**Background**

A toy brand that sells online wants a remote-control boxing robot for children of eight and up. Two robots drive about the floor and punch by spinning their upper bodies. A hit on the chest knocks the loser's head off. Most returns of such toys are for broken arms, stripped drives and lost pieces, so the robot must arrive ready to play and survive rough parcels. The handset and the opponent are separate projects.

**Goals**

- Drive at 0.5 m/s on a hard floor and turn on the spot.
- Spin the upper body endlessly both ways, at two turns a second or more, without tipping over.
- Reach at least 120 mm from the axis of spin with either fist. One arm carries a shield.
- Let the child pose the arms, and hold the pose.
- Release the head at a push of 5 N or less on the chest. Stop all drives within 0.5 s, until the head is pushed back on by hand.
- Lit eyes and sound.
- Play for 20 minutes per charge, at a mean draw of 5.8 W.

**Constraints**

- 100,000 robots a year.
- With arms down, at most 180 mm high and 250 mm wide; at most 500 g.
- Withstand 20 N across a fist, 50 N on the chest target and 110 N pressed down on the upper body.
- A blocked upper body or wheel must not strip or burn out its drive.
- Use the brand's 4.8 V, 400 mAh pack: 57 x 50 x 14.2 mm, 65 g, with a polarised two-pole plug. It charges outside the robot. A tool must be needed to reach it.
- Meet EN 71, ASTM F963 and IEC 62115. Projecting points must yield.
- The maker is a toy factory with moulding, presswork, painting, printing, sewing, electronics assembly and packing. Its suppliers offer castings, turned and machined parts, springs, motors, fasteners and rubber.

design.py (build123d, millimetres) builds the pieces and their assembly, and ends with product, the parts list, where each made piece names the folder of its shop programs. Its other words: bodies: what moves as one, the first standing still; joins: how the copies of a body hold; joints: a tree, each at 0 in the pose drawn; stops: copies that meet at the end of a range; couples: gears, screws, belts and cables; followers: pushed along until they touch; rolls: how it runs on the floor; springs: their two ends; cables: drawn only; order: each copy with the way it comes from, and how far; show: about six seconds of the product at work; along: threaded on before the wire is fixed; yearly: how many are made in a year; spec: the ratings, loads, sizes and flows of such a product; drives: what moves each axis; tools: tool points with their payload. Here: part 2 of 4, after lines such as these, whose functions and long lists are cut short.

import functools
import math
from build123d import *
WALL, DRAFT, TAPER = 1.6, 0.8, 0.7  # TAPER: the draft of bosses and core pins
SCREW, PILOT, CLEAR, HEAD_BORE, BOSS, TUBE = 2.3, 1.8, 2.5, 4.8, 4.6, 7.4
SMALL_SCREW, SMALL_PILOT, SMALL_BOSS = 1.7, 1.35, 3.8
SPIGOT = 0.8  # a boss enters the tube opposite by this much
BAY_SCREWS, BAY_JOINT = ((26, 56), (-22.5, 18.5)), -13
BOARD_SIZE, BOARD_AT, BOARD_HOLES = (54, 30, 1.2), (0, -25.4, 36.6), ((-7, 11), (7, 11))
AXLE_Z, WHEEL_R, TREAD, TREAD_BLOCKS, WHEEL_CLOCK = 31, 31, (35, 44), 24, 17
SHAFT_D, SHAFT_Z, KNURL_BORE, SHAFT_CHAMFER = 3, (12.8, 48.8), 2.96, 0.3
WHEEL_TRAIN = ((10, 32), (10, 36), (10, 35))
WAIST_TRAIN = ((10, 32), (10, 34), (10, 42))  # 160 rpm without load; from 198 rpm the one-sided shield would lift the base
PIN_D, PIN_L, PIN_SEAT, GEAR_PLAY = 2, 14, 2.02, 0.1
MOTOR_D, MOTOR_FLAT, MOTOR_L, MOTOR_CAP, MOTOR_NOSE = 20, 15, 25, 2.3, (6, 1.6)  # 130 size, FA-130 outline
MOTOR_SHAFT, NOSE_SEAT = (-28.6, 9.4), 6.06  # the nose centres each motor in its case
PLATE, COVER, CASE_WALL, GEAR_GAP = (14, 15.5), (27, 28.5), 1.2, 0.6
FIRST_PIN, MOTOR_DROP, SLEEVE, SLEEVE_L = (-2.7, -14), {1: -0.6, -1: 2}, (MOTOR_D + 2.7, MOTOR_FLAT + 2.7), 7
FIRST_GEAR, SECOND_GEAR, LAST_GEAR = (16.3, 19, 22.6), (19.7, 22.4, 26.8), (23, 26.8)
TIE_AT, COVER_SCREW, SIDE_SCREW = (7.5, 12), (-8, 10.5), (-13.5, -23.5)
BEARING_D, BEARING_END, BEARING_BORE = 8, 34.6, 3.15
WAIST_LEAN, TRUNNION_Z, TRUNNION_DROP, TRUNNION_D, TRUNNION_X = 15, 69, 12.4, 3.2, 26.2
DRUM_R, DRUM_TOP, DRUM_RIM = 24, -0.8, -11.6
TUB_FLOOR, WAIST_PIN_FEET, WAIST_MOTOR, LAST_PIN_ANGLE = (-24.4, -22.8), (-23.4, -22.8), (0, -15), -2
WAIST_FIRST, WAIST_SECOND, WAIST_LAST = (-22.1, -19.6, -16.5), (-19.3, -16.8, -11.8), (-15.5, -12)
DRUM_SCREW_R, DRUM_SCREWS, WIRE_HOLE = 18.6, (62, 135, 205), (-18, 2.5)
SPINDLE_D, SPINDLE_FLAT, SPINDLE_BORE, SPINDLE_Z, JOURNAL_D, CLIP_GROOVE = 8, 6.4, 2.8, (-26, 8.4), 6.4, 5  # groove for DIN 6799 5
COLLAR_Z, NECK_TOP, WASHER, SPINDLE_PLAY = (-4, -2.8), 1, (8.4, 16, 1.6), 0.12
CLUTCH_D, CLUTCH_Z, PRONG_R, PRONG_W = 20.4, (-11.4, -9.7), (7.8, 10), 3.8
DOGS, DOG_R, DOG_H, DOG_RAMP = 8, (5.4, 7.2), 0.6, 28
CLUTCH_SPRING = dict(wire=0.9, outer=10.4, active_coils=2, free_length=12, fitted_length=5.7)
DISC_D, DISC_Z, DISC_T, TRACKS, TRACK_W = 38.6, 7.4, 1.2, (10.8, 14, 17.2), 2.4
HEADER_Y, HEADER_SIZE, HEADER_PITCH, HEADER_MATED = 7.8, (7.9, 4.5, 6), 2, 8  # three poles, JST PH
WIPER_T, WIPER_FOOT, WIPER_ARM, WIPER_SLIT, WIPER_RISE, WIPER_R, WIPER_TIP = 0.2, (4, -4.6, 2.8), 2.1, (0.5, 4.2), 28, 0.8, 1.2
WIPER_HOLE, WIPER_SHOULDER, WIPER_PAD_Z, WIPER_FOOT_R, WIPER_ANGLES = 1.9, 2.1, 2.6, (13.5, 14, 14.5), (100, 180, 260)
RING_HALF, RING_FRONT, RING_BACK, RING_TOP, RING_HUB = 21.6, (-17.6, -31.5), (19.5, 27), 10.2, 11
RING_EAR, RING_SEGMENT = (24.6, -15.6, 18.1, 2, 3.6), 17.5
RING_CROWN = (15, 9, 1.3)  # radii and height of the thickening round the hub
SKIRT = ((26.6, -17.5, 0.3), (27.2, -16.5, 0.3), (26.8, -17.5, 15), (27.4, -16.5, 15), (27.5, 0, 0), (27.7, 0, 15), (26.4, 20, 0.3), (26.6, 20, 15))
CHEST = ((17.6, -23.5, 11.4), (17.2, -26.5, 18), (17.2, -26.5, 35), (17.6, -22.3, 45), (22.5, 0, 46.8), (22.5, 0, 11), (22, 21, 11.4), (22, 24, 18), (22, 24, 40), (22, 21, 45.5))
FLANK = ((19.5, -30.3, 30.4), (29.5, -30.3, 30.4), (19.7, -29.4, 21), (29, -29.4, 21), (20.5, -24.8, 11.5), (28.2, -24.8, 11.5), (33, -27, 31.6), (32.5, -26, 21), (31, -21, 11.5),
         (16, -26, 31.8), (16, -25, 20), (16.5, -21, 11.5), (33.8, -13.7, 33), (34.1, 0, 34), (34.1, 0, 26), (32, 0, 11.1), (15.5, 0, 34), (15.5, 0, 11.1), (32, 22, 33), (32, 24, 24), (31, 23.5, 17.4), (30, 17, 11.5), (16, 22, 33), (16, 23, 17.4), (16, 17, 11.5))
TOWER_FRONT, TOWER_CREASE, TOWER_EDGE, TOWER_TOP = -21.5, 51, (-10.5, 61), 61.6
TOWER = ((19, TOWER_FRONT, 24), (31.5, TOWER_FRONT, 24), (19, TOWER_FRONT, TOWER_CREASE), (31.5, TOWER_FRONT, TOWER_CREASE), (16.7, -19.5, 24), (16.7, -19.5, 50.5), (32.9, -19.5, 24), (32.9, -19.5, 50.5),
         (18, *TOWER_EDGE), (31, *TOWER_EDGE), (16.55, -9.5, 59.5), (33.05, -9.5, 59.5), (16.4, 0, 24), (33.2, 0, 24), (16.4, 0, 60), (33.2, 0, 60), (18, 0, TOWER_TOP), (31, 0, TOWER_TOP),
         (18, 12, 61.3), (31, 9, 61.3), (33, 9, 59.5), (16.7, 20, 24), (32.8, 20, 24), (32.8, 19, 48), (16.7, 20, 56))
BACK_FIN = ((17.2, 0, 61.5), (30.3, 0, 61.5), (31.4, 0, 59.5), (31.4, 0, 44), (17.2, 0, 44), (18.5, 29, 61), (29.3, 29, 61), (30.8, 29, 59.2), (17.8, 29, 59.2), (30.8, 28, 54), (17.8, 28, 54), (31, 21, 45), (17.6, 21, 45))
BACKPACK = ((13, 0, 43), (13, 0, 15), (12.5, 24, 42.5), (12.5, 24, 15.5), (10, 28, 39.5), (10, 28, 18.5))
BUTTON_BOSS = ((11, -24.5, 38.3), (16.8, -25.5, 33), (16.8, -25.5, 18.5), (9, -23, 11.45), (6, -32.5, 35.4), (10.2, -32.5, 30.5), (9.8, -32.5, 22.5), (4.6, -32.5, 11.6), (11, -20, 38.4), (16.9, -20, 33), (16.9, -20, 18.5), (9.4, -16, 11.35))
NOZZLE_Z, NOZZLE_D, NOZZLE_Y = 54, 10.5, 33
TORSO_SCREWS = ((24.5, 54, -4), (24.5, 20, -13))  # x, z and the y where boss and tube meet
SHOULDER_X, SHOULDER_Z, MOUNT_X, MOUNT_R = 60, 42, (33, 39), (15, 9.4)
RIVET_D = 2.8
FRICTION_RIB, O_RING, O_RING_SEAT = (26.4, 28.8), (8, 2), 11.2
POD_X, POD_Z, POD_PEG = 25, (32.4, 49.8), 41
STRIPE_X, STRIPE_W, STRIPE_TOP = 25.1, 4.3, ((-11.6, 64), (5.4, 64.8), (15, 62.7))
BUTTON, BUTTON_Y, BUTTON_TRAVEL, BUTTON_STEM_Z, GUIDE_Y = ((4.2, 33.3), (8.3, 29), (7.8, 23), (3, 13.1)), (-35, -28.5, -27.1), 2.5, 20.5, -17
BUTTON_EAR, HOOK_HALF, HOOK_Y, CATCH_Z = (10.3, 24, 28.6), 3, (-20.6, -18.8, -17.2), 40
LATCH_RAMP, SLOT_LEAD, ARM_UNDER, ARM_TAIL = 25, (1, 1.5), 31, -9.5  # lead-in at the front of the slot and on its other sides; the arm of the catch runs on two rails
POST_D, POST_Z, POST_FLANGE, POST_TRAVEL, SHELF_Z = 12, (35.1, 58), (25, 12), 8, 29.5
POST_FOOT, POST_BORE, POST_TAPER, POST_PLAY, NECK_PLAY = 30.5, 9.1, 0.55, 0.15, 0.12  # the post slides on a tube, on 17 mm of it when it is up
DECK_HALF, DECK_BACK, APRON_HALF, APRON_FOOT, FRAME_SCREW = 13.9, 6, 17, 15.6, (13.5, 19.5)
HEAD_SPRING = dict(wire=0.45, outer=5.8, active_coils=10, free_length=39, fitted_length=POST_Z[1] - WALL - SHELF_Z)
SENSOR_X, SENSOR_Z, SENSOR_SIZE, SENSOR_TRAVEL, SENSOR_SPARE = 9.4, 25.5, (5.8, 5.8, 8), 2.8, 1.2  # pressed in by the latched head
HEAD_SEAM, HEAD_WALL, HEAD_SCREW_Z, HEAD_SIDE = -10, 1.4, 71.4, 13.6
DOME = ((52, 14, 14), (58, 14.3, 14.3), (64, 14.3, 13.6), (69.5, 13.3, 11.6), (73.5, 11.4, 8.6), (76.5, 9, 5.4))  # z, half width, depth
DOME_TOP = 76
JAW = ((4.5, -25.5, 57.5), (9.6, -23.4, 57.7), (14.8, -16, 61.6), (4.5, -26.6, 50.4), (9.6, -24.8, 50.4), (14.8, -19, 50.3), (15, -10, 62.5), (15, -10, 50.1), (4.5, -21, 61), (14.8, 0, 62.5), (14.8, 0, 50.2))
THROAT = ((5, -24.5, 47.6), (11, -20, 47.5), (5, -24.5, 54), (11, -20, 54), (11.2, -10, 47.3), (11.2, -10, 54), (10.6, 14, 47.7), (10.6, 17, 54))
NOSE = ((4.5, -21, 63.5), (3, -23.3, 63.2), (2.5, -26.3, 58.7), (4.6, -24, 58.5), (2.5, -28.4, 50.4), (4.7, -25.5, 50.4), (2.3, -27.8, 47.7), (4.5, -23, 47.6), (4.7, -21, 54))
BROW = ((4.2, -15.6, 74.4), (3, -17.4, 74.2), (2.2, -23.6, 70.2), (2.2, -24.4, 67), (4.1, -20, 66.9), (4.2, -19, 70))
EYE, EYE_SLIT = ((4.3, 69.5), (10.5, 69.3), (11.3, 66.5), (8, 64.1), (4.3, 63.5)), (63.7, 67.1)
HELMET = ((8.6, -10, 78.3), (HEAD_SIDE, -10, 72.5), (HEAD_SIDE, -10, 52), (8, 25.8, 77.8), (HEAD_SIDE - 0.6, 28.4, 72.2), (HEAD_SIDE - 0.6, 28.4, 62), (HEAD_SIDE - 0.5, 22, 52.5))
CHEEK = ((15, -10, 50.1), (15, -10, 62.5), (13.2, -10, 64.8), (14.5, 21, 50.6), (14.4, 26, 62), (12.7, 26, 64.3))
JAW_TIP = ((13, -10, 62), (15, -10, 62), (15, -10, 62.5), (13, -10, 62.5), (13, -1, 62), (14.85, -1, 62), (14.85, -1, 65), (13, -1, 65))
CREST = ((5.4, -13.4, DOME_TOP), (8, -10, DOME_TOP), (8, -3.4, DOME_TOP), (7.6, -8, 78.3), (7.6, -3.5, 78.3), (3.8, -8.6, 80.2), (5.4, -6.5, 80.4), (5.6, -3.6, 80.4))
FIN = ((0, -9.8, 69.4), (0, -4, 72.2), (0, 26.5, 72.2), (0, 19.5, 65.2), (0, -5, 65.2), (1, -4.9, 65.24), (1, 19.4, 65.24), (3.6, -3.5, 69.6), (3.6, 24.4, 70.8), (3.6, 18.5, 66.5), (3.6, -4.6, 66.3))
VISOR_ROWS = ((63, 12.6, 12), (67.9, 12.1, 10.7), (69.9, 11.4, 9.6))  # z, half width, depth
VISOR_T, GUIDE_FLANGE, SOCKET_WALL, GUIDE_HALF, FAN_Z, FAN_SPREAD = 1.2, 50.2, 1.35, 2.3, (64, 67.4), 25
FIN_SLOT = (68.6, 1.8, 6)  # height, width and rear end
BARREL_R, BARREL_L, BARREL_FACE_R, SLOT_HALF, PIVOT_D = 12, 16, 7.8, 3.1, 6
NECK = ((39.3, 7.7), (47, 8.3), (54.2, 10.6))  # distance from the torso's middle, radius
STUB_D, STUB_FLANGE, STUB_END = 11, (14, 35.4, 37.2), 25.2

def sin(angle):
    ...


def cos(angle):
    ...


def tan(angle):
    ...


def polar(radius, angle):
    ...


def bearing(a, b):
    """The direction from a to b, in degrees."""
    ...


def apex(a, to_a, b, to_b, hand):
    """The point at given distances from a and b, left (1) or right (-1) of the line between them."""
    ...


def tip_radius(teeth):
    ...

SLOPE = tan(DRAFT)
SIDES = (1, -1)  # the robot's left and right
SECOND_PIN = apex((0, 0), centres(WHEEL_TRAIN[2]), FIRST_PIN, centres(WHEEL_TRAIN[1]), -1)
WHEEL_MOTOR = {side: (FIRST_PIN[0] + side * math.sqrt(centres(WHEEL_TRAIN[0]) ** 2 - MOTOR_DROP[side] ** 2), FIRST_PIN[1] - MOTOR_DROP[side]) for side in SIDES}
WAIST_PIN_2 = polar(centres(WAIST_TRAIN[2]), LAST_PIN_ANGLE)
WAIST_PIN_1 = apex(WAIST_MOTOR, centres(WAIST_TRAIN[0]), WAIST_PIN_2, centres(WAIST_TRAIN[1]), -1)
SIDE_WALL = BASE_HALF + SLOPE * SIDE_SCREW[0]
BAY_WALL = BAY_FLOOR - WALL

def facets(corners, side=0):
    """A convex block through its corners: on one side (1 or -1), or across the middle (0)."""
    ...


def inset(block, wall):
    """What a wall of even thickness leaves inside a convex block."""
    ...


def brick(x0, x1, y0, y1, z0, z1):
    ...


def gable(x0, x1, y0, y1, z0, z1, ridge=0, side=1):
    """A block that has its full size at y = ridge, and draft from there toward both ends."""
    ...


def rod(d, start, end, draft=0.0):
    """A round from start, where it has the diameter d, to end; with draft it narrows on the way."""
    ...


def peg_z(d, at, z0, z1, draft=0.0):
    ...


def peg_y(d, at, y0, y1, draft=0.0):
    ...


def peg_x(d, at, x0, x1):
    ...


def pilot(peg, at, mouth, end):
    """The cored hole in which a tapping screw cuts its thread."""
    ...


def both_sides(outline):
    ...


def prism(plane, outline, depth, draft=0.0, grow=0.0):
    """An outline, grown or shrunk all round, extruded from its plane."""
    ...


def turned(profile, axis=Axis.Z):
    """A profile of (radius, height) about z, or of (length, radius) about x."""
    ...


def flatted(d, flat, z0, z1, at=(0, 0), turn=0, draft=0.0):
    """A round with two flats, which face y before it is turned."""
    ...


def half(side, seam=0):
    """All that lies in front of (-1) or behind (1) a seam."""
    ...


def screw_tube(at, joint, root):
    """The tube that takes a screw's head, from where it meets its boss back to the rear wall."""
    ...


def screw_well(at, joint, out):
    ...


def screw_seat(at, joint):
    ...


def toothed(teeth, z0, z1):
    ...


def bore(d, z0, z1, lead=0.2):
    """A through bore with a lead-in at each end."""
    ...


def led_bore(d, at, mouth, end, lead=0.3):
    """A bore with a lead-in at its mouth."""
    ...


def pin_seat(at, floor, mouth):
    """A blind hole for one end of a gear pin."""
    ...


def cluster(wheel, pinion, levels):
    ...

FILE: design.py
def make_wheel_first_gear():
    return cluster(WHEEL_TRAIN[0][1], WHEEL_TRAIN[1][0], FIRST_GEAR)


def make_wheel_second_gear():
    return cluster(WHEEL_TRAIN[1][1], WHEEL_TRAIN[2][0], SECOND_GEAR)


def make_waist_first_gear():
    return cluster(WAIST_TRAIN[0][1], WAIST_TRAIN[1][0], WAIST_FIRST)


def make_waist_second_gear():
    return cluster(WAIST_TRAIN[1][1], WAIST_TRAIN[2][0], WAIST_SECOND)


def make_axle_gear():
    low, top = LAST_GEAR
    with BuildPart() as gear:
        add([toothed(WHEEL_TRAIN[2][1], low, top - 0.4), peg_z(6.4, (0, 0), low, top)])
        add(turned([(3.2, low), (3.5, low + 1.6), (6.3, low + 1.6), (6.6, low)]), mode=Mode.SUBTRACT)
        add(bore(KNURL_BORE, low, top), mode=Mode.SUBTRACT)
    return gear.part


def make_half_shaft():  # its two knurls are not drawn
    with BuildPart() as shaft:
        add(peg_z(SHAFT_D, (0, 0), *SHAFT_Z))
        chamfer(shaft.edges().filter_by(GeomType.CIRCLE), SHAFT_CHAMFER)
    return shaft.part


def wheel_place(side):
    """The frame of one wheel's train: z runs outward along the axle, x rearward."""
    return Location(Plane((0, 0, AXLE_Z), x_dir=(0, 1, 0), z_dir=(side, 0, 0)))


def across(at, side):
    """A place (y, z) in the frame of that side's train."""
    return at[0], side * at[1]


def chamber(side):
    """Centre and diameter of the room round each wheel of a train."""
    wheels = ((WHEEL_MOTOR[side], WHEEL_TRAIN[0][0]), (FIRST_PIN, WHEEL_TRAIN[0][1]), (SECOND_PIN, WHEEL_TRAIN[1][1]), ((0, 0), WHEEL_TRAIN[2][1]))
    return [(across(at, side), 2 * (tip_radius(teeth) + GEAR_GAP)) for at, teeth in wheels]


def web(a, b, width, z0, z1, draft=0.0):
    """A plate with round ends from a to b."""
    with BuildPart() as plate:
        with BuildSketch(Plane.XY.offset(z0)):
            SlotCenterPoint(((a[0] + b[0]) / 2, (a[1] + b[1]) / 2), b, width)
        extrude(amount=z1 - z0, taper=draft)
    return plate.part


def motor_holes(side):
    """The seat for the nose of this side's motor, and the room for the tail of the other one's shaft."""
    own, other = (across(WHEEL_MOTOR[s], side) for s in (side, -side))
    return [led_bore(NOSE_SEAT, own, *PLATE), peg_z(3, other, 0, PLATE[1])]


def gear_frame(side):
    """Half of the wheel case: a plate with the sleeves for both motors inside and the gear chamber outside."""
    inner, outer = PLATE
    motors = [across(WHEEL_MOTOR[s], side) for s in (side, -side)]
    first, second, tie = (across(at, side) for at in (FIRST_PIN, SECOND_PIN, TIE_AT))
    screws = [across(at, side) for at in (COVER_SCREW, SIDE_SCREW)]
    with BuildPart() as frame:
        add([peg_z(d + 2 * CASE_WALL + 0.2, at, inner, COVER[0], TAPER) for at, d in chamber(side)])
        add([peg_z(BOSS + 0.4, at, inner, COVER[0], TAPER) for at in screws])
        add([web(screws[0], (0, 0), BOSS, inner, outer), web(tie, (0, 0), TUBE + 0.4, inner, outer), web(screws[1], first, BOSS, inner, outer)])
        if side < 0:
            add(web(screws[1], motors[0], BOSS, inner, COVER[0], TAPER))
        for at in motors:
            add(flatted(*SLEEVE, inner, outer, at, 90))
            add(flatted(*SLEEVE, inner, inner - SLEEVE_L, at, 90, TAPER))
        add([peg_z(d - 0.2, at, outer, COVER[0], -TAPER) for at, d in chamber(side)], mode=Mode.SUBTRACT)
        add([peg_z(5.8, (0, 0), inner, SECOND_GEAR[0] - 0.4, 1), peg_z(5.8, (0, 0), inner, SHAFT_Z[0] + 0.4)])
        add([peg_z(4.4, first, inner - 2, FIRST_GEAR[0] - 0.4), peg_z(4.6, second, inner, SECOND_GEAR[0] - 0.4, 1), peg_z(4.4, second, inner, inner - 0.6)])
        add([flatted(MOTOR_D + 0.2, MOTOR_FLAT + 0.2, inner, inner - SLEEVE_L, at, 90, -TAPER) for at in motors], mode=Mode.SUBTRACT)
        add(peg_z(8, motors[1], inner, MOTOR_L + MOTOR_CAP - inner + 0.1))
        notch = [(motors[1][0] + x * (4.4 + more), motors[1][1] + side * y, z) for z, more in ((inner, 0), (inner - SLEEVE_L, 0.2)) for x in SIDES for y in (8, 12)]
        add(facets(notch, 1), mode=Mode.SUBTRACT)
        add(peg_z((TUBE if side > 0 else BOSS) + 0.3, tie, inner, -SPIGOT * (side > 0), TAPER))
        if side > 0:
            add([peg_z(HEAD_BORE, tie, WALL, outer, -TAPER), peg_z(CLEAR, tie, 0, WALL), peg_z(BOSS + 0.3, tie, -SPIGOT, 0)], mode=Mode.SUBTRACT)
        else:
            add(pilot(peg_z, tie, 0, inner), mode=Mode.SUBTRACT)
            x, z = BAY_SCREWS[1]
            add(facets([(y, side * (z - AXLE_Z) + s * w, h) for y, h, w in ((7, inner, 2.2), (BAY_WALL - WALL, inner, 2.2), (7, 2.4 - x, 2.05), (BAY_WALL - WALL - 0.15, 2.4 - x, 2.05)) for s in SIDES], 1) - [peg_z(d, at, 0, 40) for at, d in chamber(side)])
            add(lug_pilot(), mode=Mode.SUBTRACT)
        # The half shaft stands out of its bearing on the inside, where an anvil backs it while the wheel is pressed on
        add(peg_z(BEARING_BORE, (0, 0), SHAFT_Z[0], 22, -TAPER), mode=Mode.SUBTRACT)
        add([pin_seat(first, inner - 1, 22), pin_seat(second, inner + 0.5, 22), *motor_holes(side)], mode=Mode.SUBTRACT)
        add([pilot(peg_z, at, COVER[0], outer + 1) for at in screws], mode=Mode.SUBTRACT)
    return frame.part


def lug_pilot():
    x, z = BAY_SCREWS[1]
    return peg_x(PILOT, (AXLE_Z - z, -x), 9, 50)


def gear_cover(side):
    inner, outer = COVER
    first, second, top, low = (across(at, side) for at in (FIRST_PIN, SECOND_PIN, COVER_SCREW, SIDE_SCREW))
    with BuildPart() as cover:
        add([peg_z(d + 2 * CASE_WALL, at, inner, outer) for at, d in chamber(side)])
        add([web(top, (0, 0), BOSS + 0.6, inner, outer), web(low, first, BOSS + 0.6, inner, outer)])
        add([peg_z(BEARING_D, (0, 0), inner, BEARING_END, TAPER), peg_z(4.6, second, inner, outer + 1.2), peg_z(BOSS + 0.4, low, inner, SIDE_WALL - WALL - 0.04, TAPER)])
        add(peg_z(4.4, first, inner, FIRST_GEAR[2] + 0.2, 1))
        add([peg_z(BEARING_BORE, (0, 0), BEARING_END, inner, -TAPER), peg_z(BEARING_BORE + 0.7, (0, 0), inner, inner + 0.5, 45)], mode=Mode.SUBTRACT)
        add([pin_seat(first, PLATE[0] - 0.9 + PIN_L, FIRST_GEAR[2]), pin_seat(second, PLATE[0] + 0.6 + PIN_L, inner)], mode=Mode.SUBTRACT)
        add([peg_z(CLEAR, at, inner, BEARING_END, -TAPER) for at in (top, low)], mode=Mode.SUBTRACT)
    return cover.part


def make_left_gear_frame():
    return gear_frame(1)


def make_right_gear_frame():
    return gear_frame(-1)


def make_left_gear_cover():
    return gear_cover(1)


def make_right_gear_cover():
    return gear_cover(-1)


# ---------------------------------------------------------------- waist


def wiper_path():
    """Length of the wiper's sloping arm, and how far its crown lies from the screw."""
    outer = WIPER_R + WIPER_T
    arm = (DISC_Z - WIPER_PAD_Z - WIPER_T - (WIPER_R + outer) * (1 - cos(WIPER_RISE))) / sin(WIPER_RISE)
    return arm, WIPER_FOOT[2] + (WIPER_R + outer) * sin(WIPER_RISE) + arm * cos(WIPER_RISE)


def wiper_places():
    """Each wiper's foot, turned so that its crown runs on its own track."""
    feet = [polar(radius, angle) for radius, angle in zip(WIPER_FOOT_R, WIPER_ANGLES)]
    return [Location((*foot, WIPER_PAD_Z), bearing(foot, apex((0, 0), track, foot, wiper_path()[1], 1))) for foot, track in zip(feet, TRACKS)]


def make_wiper():
    """Two fingers, each of which keeps the contact by itself."""
    width, tail, root = WIPER_FOOT
    with BuildPart() as wiper:
        with BuildSketch(Plane.XZ):
            with BuildLine():
                foot = Line((tail, WIPER_T / 2), (root, WIPER_T / 2))
                knee = JernArc(foot @ 1, foot % 1, WIPER_R + WIPER_T / 2, WIPER_RISE)
                arm = PolarLine(knee @ 1, wiper_path()[0], WIPER_RISE)
                crown = JernArc(arm @ 1, arm % 1, WIPER_R + WIPER_T / 2, -2 * WIPER_RISE)
                PolarLine(crown @ 1, WIPER_TIP, -WIPER_RISE)
            trace(line_width=WIPER_T)
        extrude(amount=width / 2, both=True)
        add([brick(WIPER_SHOULDER, 30, side * WIPER_ARM / 2, side * width, -1, 10) for side in SIDES], mode=Mode.SUBTRACT)
        add(brick(WIPER_SLIT[1], 30, -WIPER_SLIT[0] / 2, WIPER_SLIT[0] / 2, -1, 10), mode=Mode.SUBTRACT)
        Hole(WIPER_HOLE / 2, 1)
    return wiper.part


def drum_room():
    return peg_z(2 * (DRUM_R - WALL), (0, 0), DRUM_RIM, DRUM_TOP - WALL, DRAFT)


def make_waist_drum():
    """The top of the waist's gear case, which shows between collar and torso."""
    roof = DRUM_TOP - WALL
    with BuildPart() as drum:
        add(peg_z(2 * DRUM_R, (0, 0), DRUM_RIM, DRUM_TOP, DRAFT))
        chamfer(drum.edges().sort_by(Axis.Z)[-1], 0.4)
        add(drum_room(), mode=Mode.SUBTRACT)
        # Bearing, bosses and the wipers' pads
        add(peg_z(SPINDLE_D + 5, (0, 0), DRUM_TOP, NECK_TOP))
        add(bore(SPINDLE_D + SPINDLE_PLAY, roof, NECK_TOP, 0.3), mode=Mode.SUBTRACT)
        for at, end, floor in zip((WAIST_PIN_1, WAIST_PIN_2), (WAIST_FIRST[2], WAIST_SECOND[2]), WAIST_PIN_FEET):
            add(peg_z(4, at, end + 0.2, roof, -TAPER))
            add(pin_seat(at, floor + PIN_L + 0.1, end), mode=Mode.SUBTRACT)
        for angle in DRUM_SCREWS:
            add(peg_z(BOSS, polar(DRUM_SCREW_R, angle), DRUM_RIM, roof, -TAPER))
            add(pilot(peg_z, polar(DRUM_SCREW_R, angle), DRUM_RIM, roof), mode=Mode.SUBTRACT)
        for place in wiper_places():
            add(place * peg_z(SMALL_BOSS + 0.4, (0, 0), 0, DRUM_TOP - WIPER_PAD_Z, -1))
            add([place * facets([(x * (1.2 + more), side * (WIPER_FOOT[0] / 2 + y), z) for z, more in ((0.7, 0), (DRUM_TOP - WIPER_PAD_Z, 0.1)) for x in SIDES for y in (0.05 - more * 3, 1.05 + more)], 1) - place * brick(-3, 3, -2.05, 2.05, 0, 1) for side in SIDES])
            add([place * peg_z(SMALL_PILOT, (0, 0), 0, -5.1), place * peg_z(2.4, (WIPER_FOOT[1] - 0.4, 0), 0, -5.1)], mode=Mode.SUBTRACT)
    return drum.part


def tub_rounds():
    """Centre, diameter and floor of the room round each wheel; the floor steps up over the screw tube of the base."""
    wheels = (((0, 0), WAIST_TRAIN[2][1], TUB_FLOOR[1]), (WAIST_PIN_2, WAIST_TRAIN[1][1], WAIST_SECOND[0] - GEAR_GAP), (WAIST_PIN_1, WAIST_TRAIN[0][1], TUB_FLOOR[1]))
    return [(at, 2 * (tip_radius(teeth) + GEAR_GAP), floor) for at, teeth, floor in wheels]


def tub_room():
    rounds = [peg_z(d, at, floor, DRUM_RIM + 1, -TAPER) for at, d, floor in tub_rounds()]
    return [*rounds, flatted(MOTOR_D, MOTOR_FLAT, TUB_FLOOR[1], DRUM_RIM + 1, WAIST_MOTOR, 0, -TAPER)]


def journal_bore():
    return led_bore(JOURNAL_D + SPINDLE_PLAY, (0, 0), TUB_FLOOR[1], SPINDLE_Z[0])


def make_waist_case():
    under, floor = TUB_FLOOR
    flange, root = DRUM_RIM - WALL, DRUM_R + 0.45
    gusset = [(x, y * w, z) for x, w, z in ((DRUM_R - 5, 2, DRUM_RIM), (root, 2, DRUM_RIM), (DRUM_R - 5, 2, flange), (root, 2, flange), (DRUM_R - 2, 1.9, flange - 1.8), (root - 0.05, 1.9, flange - 1.8)) for y in SIDES]
    with BuildPart() as case:
        add(peg_z(2 * DRUM_R, (0, 0), flange, DRUM_RIM))
        add([peg_z(d + 2 * CASE_WALL, at, level - WALL, DRUM_RIM, -TAPER) for at, d, level in tub_rounds()])
        add(flatted(MOTOR_D + 2.4, MOTOR_FLAT + 2.4, under - 12, DRUM_RIM, WAIST_MOTOR, 0, -TAPER))
        for side in SIDES:
            add([facets(gusset, side), peg_x(TRUNNION_D, (0, -TRUNNION_DROP), side * (DRUM_R + 0.15), side * TRUNNION_X)])
        add(tub_room(), mode=Mode.SUBTRACT)
        add([peg_z(JOURNAL_D + 3.2, (0, 0), floor, SPINDLE_Z[0]), peg_z(4.2, WAIST_PIN_1, floor, WAIST_FIRST[0] - 0.4), peg_z(4.4, WAIST_PIN_2, under, WAIST_SECOND[0] - 0.4)])
        add([flatted(MOTOR_D - 0.08, MOTOR_FLAT - 0.08, under, under - 3, WAIST_MOTOR), flatted(MOTOR_D + 0.1, MOTOR_FLAT + 0.1, under - 3, under - 12, WAIST_MOTOR, 0, -TAPER)], mode=Mode.SUBTRACT)
        add([led_bore(NOSE_SEAT, WAIST_MOTOR, under, floor), journal_bore()], mode=Mode.SUBTRACT)
        add([pin_seat(at, foot, DRUM_RIM) for at, foot in zip((WAIST_PIN_1, WAIST_PIN_2), WAIST_PIN_FEET)], mode=Mode.SUBTRACT)
        add([peg_z(CLEAR, polar(DRUM_SCREW_R, angle), flange, DRUM_RIM) for angle in DRUM_SCREWS] + [peg_z(5, WIRE_HOLE, flange - 3, DRUM_RIM)], mode=Mode.SUBTRACT)
    return case.part


def spindle_bores():
    return peg_z(SPINDLE_BORE + 0.2, (0, 0), SPINDLE_Z[0], -0.6, TAPER), pilot(peg_z, (0, 0), SPINDLE_Z[1], -0.6)


def make_spindle():
    """Two prongs hang from its collar and turn the clutch plate by the rim, where they hardly hinder its lift."""
    low, top = SPINDLE_Z
    r, groove, shoulder = SPINDLE_D / 2, WAIST_LAST[0], WAIST_LAST[1] + 0.3
    seat, tip = CLUTCH_SPRING["outer"] / 2, CLUTCH_Z[0] + 0.1
    with BuildPart() as spindle:
        add(turned([(0, low), (JOURNAL_D / 2 - 0.4, low), (JOURNAL_D / 2, low + 0.4), (JOURNAL_D / 2, groove - 0.85), (CLIP_GROOVE / 2, groove - 0.85), (CLIP_GROOVE / 2, groove),
                    (JOURNAL_D / 2, groove), (JOURNAL_D / 2, shoulder), (r, shoulder), (r, COLLAR_Z[0]), (seat, COLLAR_Z[0]),
                    (CLUTCH_D / 2, COLLAR_Z[0] + 0.08), (CLUTCH_D / 2, COLLAR_Z[1] - 0.1), (r, COLLAR_Z[1]), (r, top - 0.4), (r - 0.4, top), (0, top)]))
        prong = [(x, y * half_width, z) for x in PRONG_R for half_width, z in ((PRONG_W / 2, COLLAR_Z[0] + 0.3), (PRONG_W / 2, tip + 0.3), (PRONG_W / 2 - 0.3, tip)) for y in SIDES]
        add([facets(prong, side) for side in SIDES])
        add([brick(-r, r, side * SPINDLE_FLAT / 2, side * r, NECK_TOP + WASHER[2], top) for side in SIDES], mode=Mode.SUBTRACT)
        add(spindle_bores(), mode=Mode.SUBTRACT)
    return spindle.part


def dogs(z, way, clock):
    """The ramps of the face ratchet, standing up (1) or hanging down (-1) from z; each flank is radial at half its height."""
    flank, run = 90 / DOGS - 1, DOG_H / tan(DOG_RAMP)
    corners = [(r, side * (r * tan(flank) + shift), z + way * h) for r in DOG_R for shift, h in ((run / 2, 0), (-run / 2, DOG_H)) for side in SIDES]
    return [Rot(0, 0, clock + 360 * k / DOGS) * facets(corners, 1) for k in range(DOGS)]


def make_waist_gear():
    low, top = WAIST_LAST
    with BuildPart() as gear:
        add(toothed(WAIST_TRAIN[2][1], low, top))
        add(dogs(top, 1, 0))
        add(turned([(5.8, low), (5.9, low + 1.6), (8.2, low + 1.6), (8.3, low)]), mode=Mode.SUBTRACT)
        add(bore(JOURNAL_D + GEAR_PLAY, low, top), mode=Mode.SUBTRACT)
    return gear.part


def make_clutch_plate():
    low, top = CLUTCH_Z
    with BuildPart() as plate:
        add(peg_z(CLUTCH_D, (0, 0), low, top))
        add(dogs(low, -1, 180 / DOGS))
        add(bore(SPINDLE_D + 0.2, low, top), mode=Mode.SUBTRACT)
        add([brick(side * (PRONG_R[0] - 0.2), side * CLUTCH_D, -PRONG_W / 2 - 0.1, PRONG_W / 2 + 0.1, low, top) for side in SIDES], mode=Mode.SUBTRACT)
    return plate.part


def ring_body(wall=0.0):
    with BuildPart() as body:
        with BuildSketch():
            with BuildLine():
                for y, crown in (RING_FRONT, RING_BACK):
                    ThreePointArc((-RING_HALF, y), (0, crown), (RING_HALF, y))
                for side in SIDES:
                    Line((side * RING_HALF, RING_FRONT[0]), (side * RING_HALF, RING_BACK[0]))
            make_face()
            if wall:
                offset(amount=-wall, kind=Kind.INTERSECTION)
        extrude(amount=RING_TOP - wall, dir=(0, 0, 1), taper=1.2)
        chamfer(body.faces().sort_by(Axis.Z)[-1].edges(), 0.3 if wall else 0.9)
    return body.part


def make_waist_ring():
    ear, front, back, low, top = RING_EAR
    hub = NECK_TOP + WASHER[2]
    with BuildPart() as ring:
        add(ring_body())
        add(brick(-ear, ear, front, back, low, top))
        for (y, crown), facing in ((RING_FRONT, -90), (RING_BACK, 90)):
            radius = (RING_HALF**2 + (crown - y) ** 2) / (2 * abs(crown - y))
            step = RING_SEGMENT * (1 if facing < 0 else 0.7)
            with Locations((0, crown - math.copysign(radius, crown))):
                with PolarLocations(radius, 5, facing - 2 * step, 5 * step):
                    add(facets([(-0.5, 0, -1), (-0.9, 0, 11), (0.5, 1.2, -1), (0.5, -1.2, -1), (0.5, 1.7, 11), (0.5, -1.7, 11)], 1), mode=Mode.SUBTRACT)
                with PolarLocations(radius, 6, facing - 2.5 * step, 6 * step):
                    add(brick(-0.75, 1, -0.8, 0.8, RING_TOP - 3, RING_TOP), mode=Mode.SUBTRACT)
        add(ring_body(WALL), mode=Mode.SUBTRACT)
        # Crown, keyed hub and the window for the header
        foot, flat, rise = RING_CROWN
        add(turned([(HEAD_BORE / 2, RING_TOP), (foot, RING_TOP), (flat, RING_TOP + rise), (HEAD_BORE / 2 + 0.2, RING_TOP + rise)]))
        add(flatted(RING_HUB, RING_HUB - 1.2, RING_TOP - WALL, hub, draft=TAPER))
        add([flatted(SPINDLE_D + 0.1, SPINDLE_FLAT + 0.1, SPINDLE_Z[1], hub, draft=-TAPER), peg_z(CLEAR, (0, 0), hub, RING_TOP)], mode=Mode.SUBTRACT)
        with BuildSketch(Plane.XY.offset(RING_TOP - WALL)):
            with Locations((0, HEADER_Y)):
                RectangleRounded(HEADER_SIZE[0] + 1.2, HEADER_SIZE[1] + 0.7, 1)
        extrude(amount=WALL + rise, mode=Mode.SUBTRACT)
    return ring.part

def make_slip_disc():
    with BuildPart() as disc:
        add(peg_z(DISC_D, (0, 0), 0, DISC_T))
        add(flatted(RING_HUB + 0.2, RING_HUB - 1, 0, DISC_T), mode=Mode.SUBTRACT)
    return disc.part


def make_main_board():
    with BuildPart() as board:
        with BuildSketch():
            RectangleRounded(*BOARD_SIZE[:2], 1.5)
            with Locations(*BOARD_HOLES):
                Circle(1.1, mode=Mode.SUBTRACT)
        extrude(amount=BOARD_SIZE[2])
    return board.part


# ---------------------------------------------------------------- torso


def mount(side):
    """The eight-sided boss that carries a shoulder."""
    corners = []
    for x, radius in zip((MOUNT_X[0] - 4, *MOUNT_X), (MOUNT_R[0], *MOUNT_R)):
        ring = [polar(radius, 22.5 + 45 * k) for k in range(8)] + [(0, way * radius * (cos(22.5) + 0.008)) for way in SIDES]
        corners += [(x - abs(y) * SLOPE, y, SHOULDER_Z + z) for y, z in ring]
    return facets(corners, side)


def torso_blocks():
    return [facets(SKIRT), facets(CHEST), facets(BACKPACK), facets(BUTTON_BOSS), *(facets(block, side) for block in (FLANK, TOWER) for side in SIDES), *(mount(side) for side in SIDES)]


def back_fins():
    return [facets([(x, y - 3 * (y == 0), z) for x, y, z in BACK_FIN], side) for side in SIDES]


@functools.cache
def torso_skin():
    with BuildPart() as skin:
        add(torso_blocks() + back_fins())
        for side in SIDES:
            add(peg_y(NOZZLE_D, (side * TORSO_SCREWS[0][0], NOZZLE_Z), 20, NOZZLE_Y, 4))
            for angle in range(0, 360, 45):
                at = Vector(side * sum(MOUNT_X) / 2, *polar(sum(MOUNT_R) / 2 * cos(22.5), angle)) + Vector(0, 0, SHOULDER_Z)
                out = Vector(side * (MOUNT_R[0] - MOUNT_R[1]) * cos(22.5), *polar(MOUNT_X[1] - MOUNT_X[0], angle)).normalized()
                add(rod(RIVET_D + 0.8, at - out * 0.5, at + out * 0.7, 38))
    return skin.part


def belt_window():
    return gable(-RING_HALF - 0.5, RING_HALF + 0.5, -21, 23, -3, RING_TOP + 0.5)


@functools.cache
def torso_room():
    with BuildPart() as room:
        add([inset(block, WALL) for block in torso_blocks() + back_fins()])
        add([gable(TOWER[1][0] - 5, MOUNT_X[0] - 1, -9.5, 9.5, SHOULDER_Z - 7.5, SHOULDER_Z + 7.5, side=side) for side in SIDES])
        add([gable(-21, 21, TOWER_FRONT + WALL + 0.4, 10, 13.4, 43.6), gable(-20.5, 20.5, -22.6, 10, 15, 30)])
        add(brick(-12.5, 12.5, -40, BUTTON_Y[1], 0, 50), mode=Mode.SUBTRACT)
        add([belt_window(), peg_z(POST_D + 0.5, (0, 0), 40, 50)])
        add([peg_x(STUB_D + 0.3, (0, SHOULDER_Z), side * MOUNT_X[0], side * (MOUNT_X[1] + 1)) for side in SIDES])
        add([brick(side * STRIPE_X - STRIPE_W / 2 - 0.1, side * STRIPE_X + STRIPE_W / 2 + 0.1, -2.6, 2.6, TOWER_TOP - 3, TOWER_TOP + 1) for side in SIDES])
    return room.part


def torso_shell(way):
    """What both shells have: the wall, and the ribs in which the shoulders' friction rings run; their mouths are flared so as not to pinch the rings."""
    mouth, depth = O_RING[0] / 2 + O_RING[1] + 0.2, 2.8
    throat = math.sqrt((O_RING_SEAT / 2) ** 2 - depth**2) - 0.05
    lead_in = facets([(40, y * reach, SHOULDER_Z + z * height) for reach, height in ((0, mouth), (depth, throat)) for y in SIDES for z in SIDES])
    with BuildPart() as shell:
        add(torso_skin() & half(way))
        add(torso_room(), mode=Mode.SUBTRACT)
        for side in SIDES:
            root = way * 28
            rib = gable(FRICTION_RIB[0] - 0.35, FRICTION_RIB[1] + 0.35, *sorted((0, root)), SHOULDER_Z - 7.5, SHOULDER_Z + (9.8 if way > 0 else 7.5), ridge=root, side=side)
            add(in_torso(rib) - peg_x(O_RING_SEAT, (0, SHOULDER_Z), -40, 40) - lead_in)
    return shell.part


def in_torso(solid):
    """What of a boss or rib lies inside the torso's skin."""
    return solid & torso_core()


@functools.cache
def torso_core():
    with BuildPart() as core:
        add([inset(block, WALL / 2) for block in torso_blocks() + back_fins()])
    return core.part


def button_hole():
    return prism(Plane.XZ.offset(15), both_sides(BUTTON), 19, draft=0.6, grow=0.38)


def hook_slot():
    """The slot for the head's hook, with a funnel all round."""
    side, front, back, (ahead, around) = HOOK_HALF + 0.3, HOOK_Y[0] - 0.3, HOOK_Y[2] + 0.3, SLOT_LEAD
    top = CHEST[3][2] + 0.5
    rim = [(side + around, y, z) for y in (front - ahead, back + around) for z in (top, 90)]
    return brick(-side, side, front, back, CATCH_Z + 2, top) + facets([*rim, (side, front, top - 1.7), (side, back, top - 1.7)])


def make_torso_front():
    with BuildPart() as shell:
        add(torso_shell(-1))
        # Screw bosses, the ribs that keep the neck post from turning, and the seats of the neck frame
        for side in SIDES:
            for x, z, joint in TORSO_SCREWS:
                add(in_torso(peg_y(BOSS, (side * x, z), joint, -32, -TAPER)))
                add(pilot(peg_y, (side * x, z), joint, joint - 12), mode=Mode.SUBTRACT)
            add(in_torso(gable(4, 5.8, -30, -POST_FLANGE[1] / 2 - 0.2, POST_Z[0] - 0.3, 46.5, ridge=-30, side=side)))
            x, z = FRAME_SCREW
            add(in_torso(peg_y(BOSS, (side * x, z), GUIDE_Y + SPIGOT, -32, -TAPER) + gable(x - 0.7, x + 0.7, -32, GUIDE_Y, z, SHELF_Z, ridge=-32, side=side)))
            add(pilot(peg_y, (side * x, z), GUIDE_Y + SPIGOT, GUIDE_Y - 9), mode=Mode.SUBTRACT)
            add(peg_y(3.1, (side * (POD_X - 2.2), POD_PEG), TOWER_FRONT, TOWER_FRONT + WALL + 0.1), mode=Mode.SUBTRACT)
        add([button_hole(), hook_slot()], mode=Mode.SUBTRACT)
    return shell.part


def torso_wells():
    return [screw_well((side * x, z), joint, 36) for x, z, joint in TORSO_SCREWS for side in SIDES]


def make_torso_back():
    with BuildPart() as shell:
        add(torso_shell(1))
        add([brick(-7.5, 7.5, BACKPACK[4][1] - 0.5, 30, z, z + 1.4) for z in range(22, 38, 3)], mode=Mode.SUBTRACT)
        # Screw tubes
        add([in_torso(screw_tube((side * x, z), joint, 30)) for x, z, joint in TORSO_SCREWS for side in SIDES])
        add(torso_wells(), mode=Mode.SUBTRACT)
        add([cut for x, z, joint in TORSO_SCREWS for side in SIDES for cut in screw_seat((side * x, z), joint)], mode=Mode.SUBTRACT)
    return shell.part


def apron_holes():
    """The guide of the button's stem, with its lead-in, and the seats of the frame's two screws."""
    guide = facing((0, GUIDE_Y, BUTTON_STEM_Z), (0, 1, 0)) * turned([(0, 0), (2.15, 0), (1.75, 0.4), (1.75, SPIGOT + WALL + 0.1), (0, SPIGOT + WALL + 0.1)])
    return [guide, *(cut for side in SIDES for cut in screw_seat((side * FRAME_SCREW[0], FRAME_SCREW[1]), GUIDE_Y + SPIGOT))]


def switch_nest():
    width, depth, _ = SENSOR_SIZE
    return facets([(SENSOR_X + x * (width / 2 + more), y, z) for z, more in ((SENSOR_Z, 0.05), (SHELF_Z + 1, 0.11)) for x in SIDES for y in (-depth / 2 - more, DECK_BACK + 1)], 1)


def make_neck_frame():
    """It carries neck post, lamp and head switch, and shuts button and springs into the front shell."""
    under, apron, top = SHELF_Z - WALL, GUIDE_Y + SPIGOT + WALL, POST_Z[1] - WALL - 0.8
    root = POST_BORE - POST_PLAY + 2 * (POST_FOOT - SHELF_Z) * tan(POST_TAPER)
    width, depth, _ = SENSOR_SIZE
    with BuildPart() as frame:
        add(facets([(x, y, z) for x, y in ((APRON_HALF, GUIDE_Y), (APRON_HALF, apron + 1), (DECK_HALF, -6), (DECK_HALF, DECK_BACK)) for z in (under, SHELF_Z)]))
        add(facets([(APRON_HALF - (under - z) * SLOPE, y, z) for z in (APRON_FOOT, under) for y in (GUIDE_Y + (under - z) * tan(POST_TAPER), apron + (z - FRAME_SCREW[1]) * tan(POST_TAPER))]))
        # Gussets, rails and the nest of the switch
        gusset = [(5.1 + x * (0.65 - (under - z) * SLOPE), y, z) for y, z in ((apron - 1, under), (DECK_BACK, under), (DECK_BACK, under - 1), (apron - 1, APRON_FOOT + 1)) for x in SIDES]
        add([facets(gusset, side) for side in SIDES])
        rail = [(x, y, z) for x in (HOOK_HALF - 1.4, HOOK_HALF - 0.2) for y, z in ((GUIDE_Y, SHELF_Z), (GUIDE_Y + 1.5, ARM_UNDER - 0.1), (ARM_TAIL + BUTTON_TRAVEL, ARM_UNDER - 0.1), (ARM_TAIL + BUTTON_TRAVEL, SHELF_Z))]
        add([facets(rail, side) for side in SIDES])
        nest = [(x, y, z) for z, less in ((under, 0), (SENSOR_Z - 1.4, 0.06)) for x in (SENSOR_X - width / 2 - 1.3 + less, DECK_HALF - 0.2 - less) for y in (less - depth / 2 - 1.4, depth / 2 - less)]
        add(facets(nest, 1))
        add(switch_nest(), mode=Mode.SUBTRACT)
        # The tube guides the post outside and holds the spring inside, round the lamp
        add(peg_z(root, (0, 0), SHELF_Z, top, POST_TAPER))
        chamfer(frame.edges().sort_by(Axis.Z)[-1], 0.3)
        add([peg_z(HEAD_SPRING["outer"] + 0.3, (0, 0), SHELF_Z, top, -POST_TAPER), peg_z(3.1, (0, 0), under, SHELF_Z)], mode=Mode.SUBTRACT)
        add(apron_holes(), mode=Mode.SUBTRACT)
    return frame.part


def chest_pod(side):
    low, top = POD_Z
    with BuildPart() as pod:
        with BuildSketch(Plane.YZ.offset(side * POD_X)):
            with BuildLine():
                Polyline((-28.4, low + 0.15), (TOWER_FRONT, low), (TOWER_FRONT, top), (TOWER_FRONT - 0.9, top - 0.1))
                ThreePointArc((TOWER_FRONT - 0.9, top - 0.1), (-27.1, 40.5), (-28.4, low + 0.15))
            make_face()
        extrude(amount=8, both=True)
        outline = [(x * w, y, z) for y, z, w in ((TOWER_FRONT, low - 1, 5.4), (TOWER_FRONT, 37, 6.4), (TOWER_FRONT, 46.5, 5.4), (TOWER_FRONT, top + 1, 3.3), (-29, low - 1, 3.1), (-29, top + 1, 2.6)) for x in SIDES]
        add(facets([(POD_X + x, y, z) for x, y, z in outline], side), mode=Mode.INTERSECT)
        # Core and peg
        add(facets([(POD_X + x * w, y, z) for y, z, w in ((TOWER_FRONT, low + 1.5, 4), (TOWER_FRONT, 38.3, 4.2), (-26.2, low + 1.8, 2.4), (-25.6, 38, 2.4)) for x in SIDES], side), mode=Mode.SUBTRACT)
        add(peg_y(3, (side * (POD_X - 2.2), POD_PEG), TOWER_FRONT - 1, TOWER_FRONT + WALL))
    return pod.part


def make_left_chest_pod():
    return chest_pod(1)


def make_right_chest_pod():
    return chest_pod(-1)


def make_shoulder_stripe():
    (edge_y, edge_z), rear = TOWER_EDGE, STRIPE_TOP[-1][0]
    foot = -17.8
    seat = [(rear, TOWER_TOP - 0.05), (2.5, TOWER_TOP), (2.5, TOWER_TOP - WALL), (-2.5, TOWER_TOP - WALL), (-2.5, TOWER_TOP + (edge_z - TOWER_TOP) * 2.5 / -edge_y), TOWER_EDGE,
            (foot, TOWER_CREASE + (edge_z - TOWER_CREASE) * (foot - TOWER_FRONT) / (edge_y - TOWER_FRONT)), (foot - 0.4, 55.1)]
    with BuildPart() as stripe:
        with BuildSketch(Plane.YZ):
            Polygon(*STRIPE_TOP, *seat, align=None)
        extrude(amount=STRIPE_W / 2, both=True)
    return stripe.part


def make_chest_button():
    face, ear, back = BUTTON_Y
    top, (_, lip, barb) = BUTTON[0][1], HOOK_Y
    with BuildPart() as button:
        add(prism(Plane.XZ.offset(-back), both_sides(BUTTON), back - face, draft=0.6))
        chamfer(button.faces().sort_by(Axis.Y)[0].edges(), 1.3)
        add(prism(Plane.XZ.offset(-back), both_sides(BUTTON), back - face - 2, draft=0.6, grow=-1.5), mode=Mode.SUBTRACT)
        add(prism(Plane.XZ.offset(-face), [(5.8, 29.8), (6.4, 28.6), (3.2, 21.6), (5, 19.8), (4.7, 19), (2.2, 21.4)], -0.35), mode=Mode.SUBTRACT)
        add([prism(Plane.XZ.offset(-face), [(-1.2, z + 0.9), (0, z - 1.3), (1.2, z + 0.9)], -0.4) for z in (17, 29.8)], mode=Mode.SUBTRACT)
        # Ears, stem, and the catch on its ribbed arm
        add([brick(side * 7.4, side * BUTTON_EAR[0], ear, back, *BUTTON_EAR[1:]) for side in SIDES])
        add([peg_y(5, (0, BUTTON_STEM_Z), face + 1, GUIDE_Y - BUTTON_TRAVEL, 0.6), peg_y(3.35, (0, BUTTON_STEM_Z), GUIDE_Y - BUTTON_TRAVEL, GUIDE_Y + 6, TAPER)])
        arm = barb + 2.6
        add(facets([(x, y, z) for y, x, zs in ((back, HOOK_HALF + 0.2, (ARM_UNDER - 0.17, top)), (ARM_TAIL, HOOK_HALF, (ARM_UNDER, top - 0.2))) for z in zs]))
        add(gable(-HOOK_HALF - 0.3, HOOK_HALF + 0.3, face + 1, back, top - 2.7, top - 1, ridge=face + 1))
        add(facets([(x, y, z) for x, y, low in ((0.95, face + 1, top - 8.4), (0.85, back + 1, top - 8.2), (0.75, GUIDE_Y - 1, ARM_UNDER + 0.2)) for z in (low, top - 1.5)]))
        crown = CATCH_Z + 3
        catch = [(barb + 0.4, top - 1), (arm, top - 1), (arm, crown), (lip + 0.2 + (crown - CATCH_Z - 0.4) * tan(LATCH_RAMP), crown), (lip + 0.2, CATCH_Z + 0.4), (lip + 0.2, CATCH_Z), (barb + 0.4, CATCH_Z)]
        add(prism(Plane.YZ.offset(-HOOK_HALF), catch, 2 * HOOK_HALF))
    return button.part


def make_neck_post():
    low, top = POST_Z
    with BuildPart() as post:
        add(peg_z(POST_D, (0, 0), low, top, POST_TAPER))
        chamfer(post.edges().sort_by(Axis.Z)[-1], 0.5)
        # Flange, skirt and bore
        add([brick(-POST_FLANGE[0] / 2, POST_FLANGE[0] / 2, -POST_FLANGE[1] / 2, POST_FLANGE[1] / 2, low, low + WALL), peg_z(POST_D - 0.2, (0, 0), low, POST_FOOT, POST_TAPER)])
        add([peg_z(POST_BORE, (0, 0), POST_FOOT, top - WALL, POST_TAPER), peg_z(POST_BORE + 0.6, (0, 0), POST_FOOT, POST_FOOT + 0.5, 45), peg_z(4.5, (0, 0), low, top)], mode=Mode.SUBTRACT)
    return post.part


# ---------------------------------------------------------------- head


def dome(wall=0.0):
    with BuildPart() as body:
        for z, width, depth in DOME:
            with BuildSketch(Plane.XY.offset(z)):
                with Locations((0, HEAD_SEAM + 1)):
                    Ellipse(depth - wall * (1 + (z > 70) * 0.25), width - wall * (1 + (z > 70) * 0.25), rotation=90)
        loft()
        add(gable(-20, 20, -30, 10, 40, DOME_TOP - wall, ridge=HEAD_SEAM), mode=Mode.INTERSECT)
    return body.part


def face_room(wall=HEAD_WALL):
    with BuildPart() as room:
        add([dome(wall), inset(facets(JAW), wall), inset(facets(THROAT), wall)])
        add(gable(-HOOK_HALF - 0.3, HOOK_HALF + 0.3, HOOK_Y[1], 0, 44, 52))
    return room.part


def hook_tip():
    return CATCH_Z - 0.4 - (HOOK_Y[2] - HOOK_Y[1]) / tan(LATCH_RAMP)


def make_mask():
    front, back, barb = HOOK_Y
    with BuildPart() as face:
        add([dome(), *(facets(block) for block in (JAW, THROAT, NOSE, BROW))])
        add(half(1, HEAD_SEAM), mode=Mode.SUBTRACT)
        add(face_room(), mode=Mode.SUBTRACT)
        add([prism(Plane.XZ.offset(27), [(side * x, z) for x, z in EYE], -14, draft=DRAFT) for side in SIDES], mode=Mode.SUBTRACT)
        add(gable(-5, 5, -27, -13, *EYE_SLIT, ridge=-27), mode=Mode.SUBTRACT)
        add(brick(-1.1, 1.1, -30, -26, 53.6, 57.2), mode=Mode.SUBTRACT)
        # The hook: a ramp behind, and a tip that narrows toward the slot
        add(brick(-HOOK_HALF, HOOK_HALF, front, back, CATCH_Z, 48.5))
        land, tip = CATCH_Z - 0.4, hook_tip()
        add(facets([*((HOOK_HALF, y, z) for y in (front, barb) for z in (land, CATCH_Z)), (HOOK_HALF, front, tip + 1.5), (HOOK_HALF, barb - (land - tip - 1.5) * tan(LATCH_RAMP), tip + 1.5), (HOOK_HALF - 0.8, front + 0.7, tip), (HOOK_HALF - 0.8, back, tip)]))
        # Screw boss
        add((peg_y(BOSS, (0, HEAD_SCREW_Z), HEAD_SEAM, -22, -TAPER) + gable(-0.9, 0.9, -20, HEAD_SEAM - SPIGOT, HEAD_SCREW_Z, DOME_TOP, ridge=-20)) & dome(HEAD_WALL / 2))
        add(pilot(peg_y, (0, HEAD_SCREW_Z), HEAD_SEAM, HEAD_SEAM - 7.1), mode=Mode.SUBTRACT)
    return face.part


def helmet_blocks():
    """The blocks run on in front of the seam, so that the room stays open there."""
    return [facets([*block, *((x, HEAD_SEAM - 4, z) for x, y, z in block if y == HEAD_SEAM)]) for block in (HELMET, CHEEK, THROAT)]


def helmet_room():
    height, width, end = FIN_SLOT
    with BuildPart() as room:
        add([inset(block, HEAD_WALL) for block in helmet_blocks()])
        socket = POST_D + 0.3 + 2 * 1.2
        add([peg_z(socket + 0.2, (0, 0), 45, 52), gable(-socket / 2 - 0.3, socket / 2 + 0.3, -14, 0, 45, 52, ridge=-14)])
        add(gable(-16, 16, -14, end, height - width / 2 - 0.25, height + width / 2 + 0.25, ridge=-14))
    return room.part


def crest_seat():
    width, end, z = CREST[2]
    return gable(-width - 0.25, width + 0.25, HEAD_SEAM - 1, end + 0.1, z - 0.1, 90, ridge=HEAD_SEAM - 1)


def make_helmet():
    with BuildPart() as helmet:
        add([*helmet_blocks(), *(facets(JAW_TIP, side) for side in SIDES)])
        add(half(-1, HEAD_SEAM), mode=Mode.SUBTRACT)
        add([facets([(x, y, z) for y, low, xs in ((-1, 78.15, (3.3, 6.6)), (29, 77.65, (3, 6.9))) for x in xs for z in (low - 0.25, 80)], side) for side in SIDES], mode=Mode.SUBTRACT)
        add(helmet_room(), mode=Mode.SUBTRACT)
        # Screw tube
        inside = inset(helmet_blocks()[0], HEAD_WALL / 2) & half(1, HEAD_SEAM)
        add((screw_tube((0, HEAD_SCREW_Z), HEAD_SEAM, 30) + gable(-3.2, 3.2, HEAD_SEAM, 30, HEAD_SCREW_Z, 80, ridge=30)) & inside)
        add(crest_seat(), mode=Mode.SUBTRACT)
        add([screw_well((0, HEAD_SCREW_Z), HEAD_SEAM, 30), peg_y(CLEAR, (0, HEAD_SCREW_Z), HEAD_SEAM, 0)], mode=Mode.SUBTRACT)
    return helmet.part


def make_crest():
    with BuildPart() as crest:
        add(facets(CREST))
        add(facets([(1.9, -14, 77.5), (1.8, -9.4, 77.6), (2.1, -14, 82), (2, -9.2, 82)]), mode=Mode.SUBTRACT)
        add(facets([(5.8, -8, DOME_TOP), (5.8, -4.8, DOME_TOP), (5, -7.2, 78.6), (5, -5, 78.6)]), mode=Mode.SUBTRACT)
    return crest.part


def fin_place(side):
    """A fin lies on the helmet's side, which narrows toward the back."""
    (x0, y0, _), (x1, y1, _) = HELMET[1], HELMET[4]
    return Pos(side * x0, y0, 0) * Rot(0, 0, side * math.degrees(math.atan((x0 - x1) / (y1 - y0)))) * Pos(0, -y0, 0)


def head_fin(side):
    height, width, end = FIN_SLOT
    with BuildPart() as fin:
        add(facets(FIN, side))
        add(brick(0, -side * 1.2, HEAD_SEAM + 3, end - 0.2, height - width / 2, height + width / 2))
    return fin.part


def make_left_head_fin():
    return head_fin(1)


def make_right_head_fin():
    return head_fin(-1)


def visor_body(less=0.0):
    with BuildPart() as body:
        for z, width, depth in VISOR_ROWS:
            with BuildSketch(Plane.XY.offset(z)):
                with Locations((0, HEAD_SEAM + 1)):
                    Ellipse(depth - less, width - less, rotation=90)
        loft(ruled=True)
    return body.part


def visor_notch():
    """The room for the head's screw boss."""
    return facets([(x, y, z) for x, z in ((3.1, 68.6), (3.2, 71)) for y in (-30, 0)])


def make_visor():
    """A thin smoked lens in front of the light guide."""
    with BuildPart() as visor:
        add(visor_body())
        add(visor_body(VISOR_T), mode=Mode.SUBTRACT)
        add(facets([(20, y, z) for z, lean in ((63, 0), (71, 0.12)) for y in (HEAD_SEAM - 1.5 - lean, 10)]), mode=Mode.SUBTRACT)
        add(visor_notch(), mode=Mode.SUBTRACT)
    return visor.part


def neck_socket():
    """The bore for the neck post has the post's own taper."""
    mouth, top = 47.6, POST_Z[1]
    low, high = ((POST_D + NECK_PLAY) / 2 - (z - POST_Z[0]) * tan(POST_TAPER) for z in (mouth + 0.5, top))
    return turned([(0, mouth), (low + 0.4, mouth), (low, mouth + 0.5), (high, top), (0, top)])


def make_light_guide():
    """Socket for the neck post, and above it two mirror faces that turn the lamp's light into a fan, each toward one eye."""
    top, outside, (low, high) = POST_Z[1], POST_D / 2 + SOCKET_WALL, FAN_Z
    with BuildPart() as guide:
        add(turned([(0, 47.6), (outside, 47.6), (outside - 0.15, top + WALL - 0.1), (0, top + WALL)]))
        add(peg_z(2 * outside + 2.2, (0, 0), GUIDE_FLANGE, 48) & inset(facets(THROAT), HEAD_WALL))
        add(brick(-GUIDE_HALF, GUIDE_HALF, -GUIDE_HALF, GUIDE_HALF, top + 1, low + 0.5))
        fan = [(x, y, z + way * x * SLOPE) for x, y in ((0, GUIDE_HALF), (GUIDE_HALF, GUIDE_HALF), (12, HEAD_SEAM - 3), (12, -25), (0, -25)) for z, way in ((low, 1), (high, -1))]
        add(facets(fan) & visor_body(VISOR_T + 0.03))
        mirrors = [Plane((0, 0, (low + high) / 2), z_dir=(side * sin(FAN_SPREAD), cos(FAN_SPREAD), 1)) for side in SIDES]
        add([plane * brick(-30, 30, -30, 30, 0, 30) & brick(-20, 20, -30, 10, top + 2.5, 70) for plane in mirrors], mode=Mode.SUBTRACT)
        add(neck_socket(), mode=Mode.SUBTRACT)
    return guide.part


# ---------------------------------------------------------------- arms


def neck(wall=0.0):
    """The flared neck of a shoulder, about x; the torso lies toward -x."""
    (x0, r0), (x1, r1), (x2, r2) = [(x - SHOULDER_X, r - wall) for x, r in NECK]
    with BuildPart() as body:
        with BuildSketch():
            with BuildLine():
                flare = ThreePointArc((x0 + wall + 0.15, r0), (x1, r1), (x2, r2))
                Polyline(flare @ 1, (x2 + 2, r2), (x2 + 2, 0), (x0 + wall, 0), flare @ 0)
            make_face()
        revolve(axis=Axis.X)
    return body.part


def shoulder_room():
    top = BARREL_L - 3.2
    with BuildPart() as room:
        add([turned([(0, -1), (BARREL_R - WALL, -1), (BARREL_R - WALL - 0.2, top - 1.6), (BARREL_FACE_R + 0.4, top), (0, top)]), neck(WALL), peg_z(2 * BARREL_R - 0.4, (0, 0), -1, SLOT_HALF)])
        add(brick(-8.2, 20, -20, 20, -1, SLOT_HALF))
        add(peg_x(O_RING[0] - 3.6, (0, 0), STUB_END + WALL - SHOULDER_X, NECK[1][0] - SHOULDER_X))
        add(peg_x(STUB_D - 3.8, (0, 0), FRICTION_RIB[1] + 1.8 - SHOULDER_X, NECK[1][0] - SHOULDER_X))
    return room.part


def shoulder_half():
    """Barrel, neck and stub; z runs along the pivot, from the seam outward."""
    flange, inner, outer = STUB_FLANGE
    r, ring = O_RING[0] / 2, sum(FRICTION_RIB) / 2
    stub = [(STUB_END, 0), (STUB_END + 0.05, r - 0.2), (STUB_END + 0.6, r + 0.3), (ring - 1.3, r + 0.3), (ring - 1.25, r), (ring + 1.25, r), (ring + 1.3, r + 1.2), (inner - 0.1, r + 1.2), (inner, flange / 2), (outer, flange / 2), (outer + 0.05, STUB_D / 2), (NECK[1][0], STUB_D / 2), (NECK[1][0], 0)]
    with BuildPart() as shoulder:
        add(turned([(0, 0), (BARREL_R, 0), (BARREL_R - 0.25, BARREL_L - 3.8), (BARREL_R - 2, BARREL_L - 1.4), (BARREL_FACE_R, BARREL_L), (BARREL_FACE_R - 0.6, BARREL_L), (3.4, BARREL_L - 1.4), (0, BARREL_L - 1.4)]))
        add([neck(), turned([(x - SHOULDER_X, radius) for x, radius in stub], Axis.X)])
        add(brick(-50, 50, -50, 50, -50, 0), mode=Mode.SUBTRACT)
        add(shoulder_room(), mode=Mode.SUBTRACT)
        with BuildSketch(Plane.XY.offset(BARREL_L - 1.6)):
            with PolarLocations(5.5, 12, 15):
                Rectangle(2.8, 0.9)
        extrude(amount=2, mode=Mode.SUBTRACT)
        with BuildSketch(Plane.XY.offset(BARREL_L - 1.1)):
            with PolarLocations(BARREL_FACE_R + 1.3, 36):
                Rectangle(1.6, 0.7)
        extrude(amount=2, mode=Mode.SUBTRACT)
        with BuildSketch(Plane.XY.offset(NECK[0][1] - 0.7)):
            with Locations((NECK[0][0] - SHOULDER_X + 1, 0)):
                SlotOverall(8, 3.4)
        extrude(amount=3, mode=Mode.SUBTRACT)
    return shoulder.part
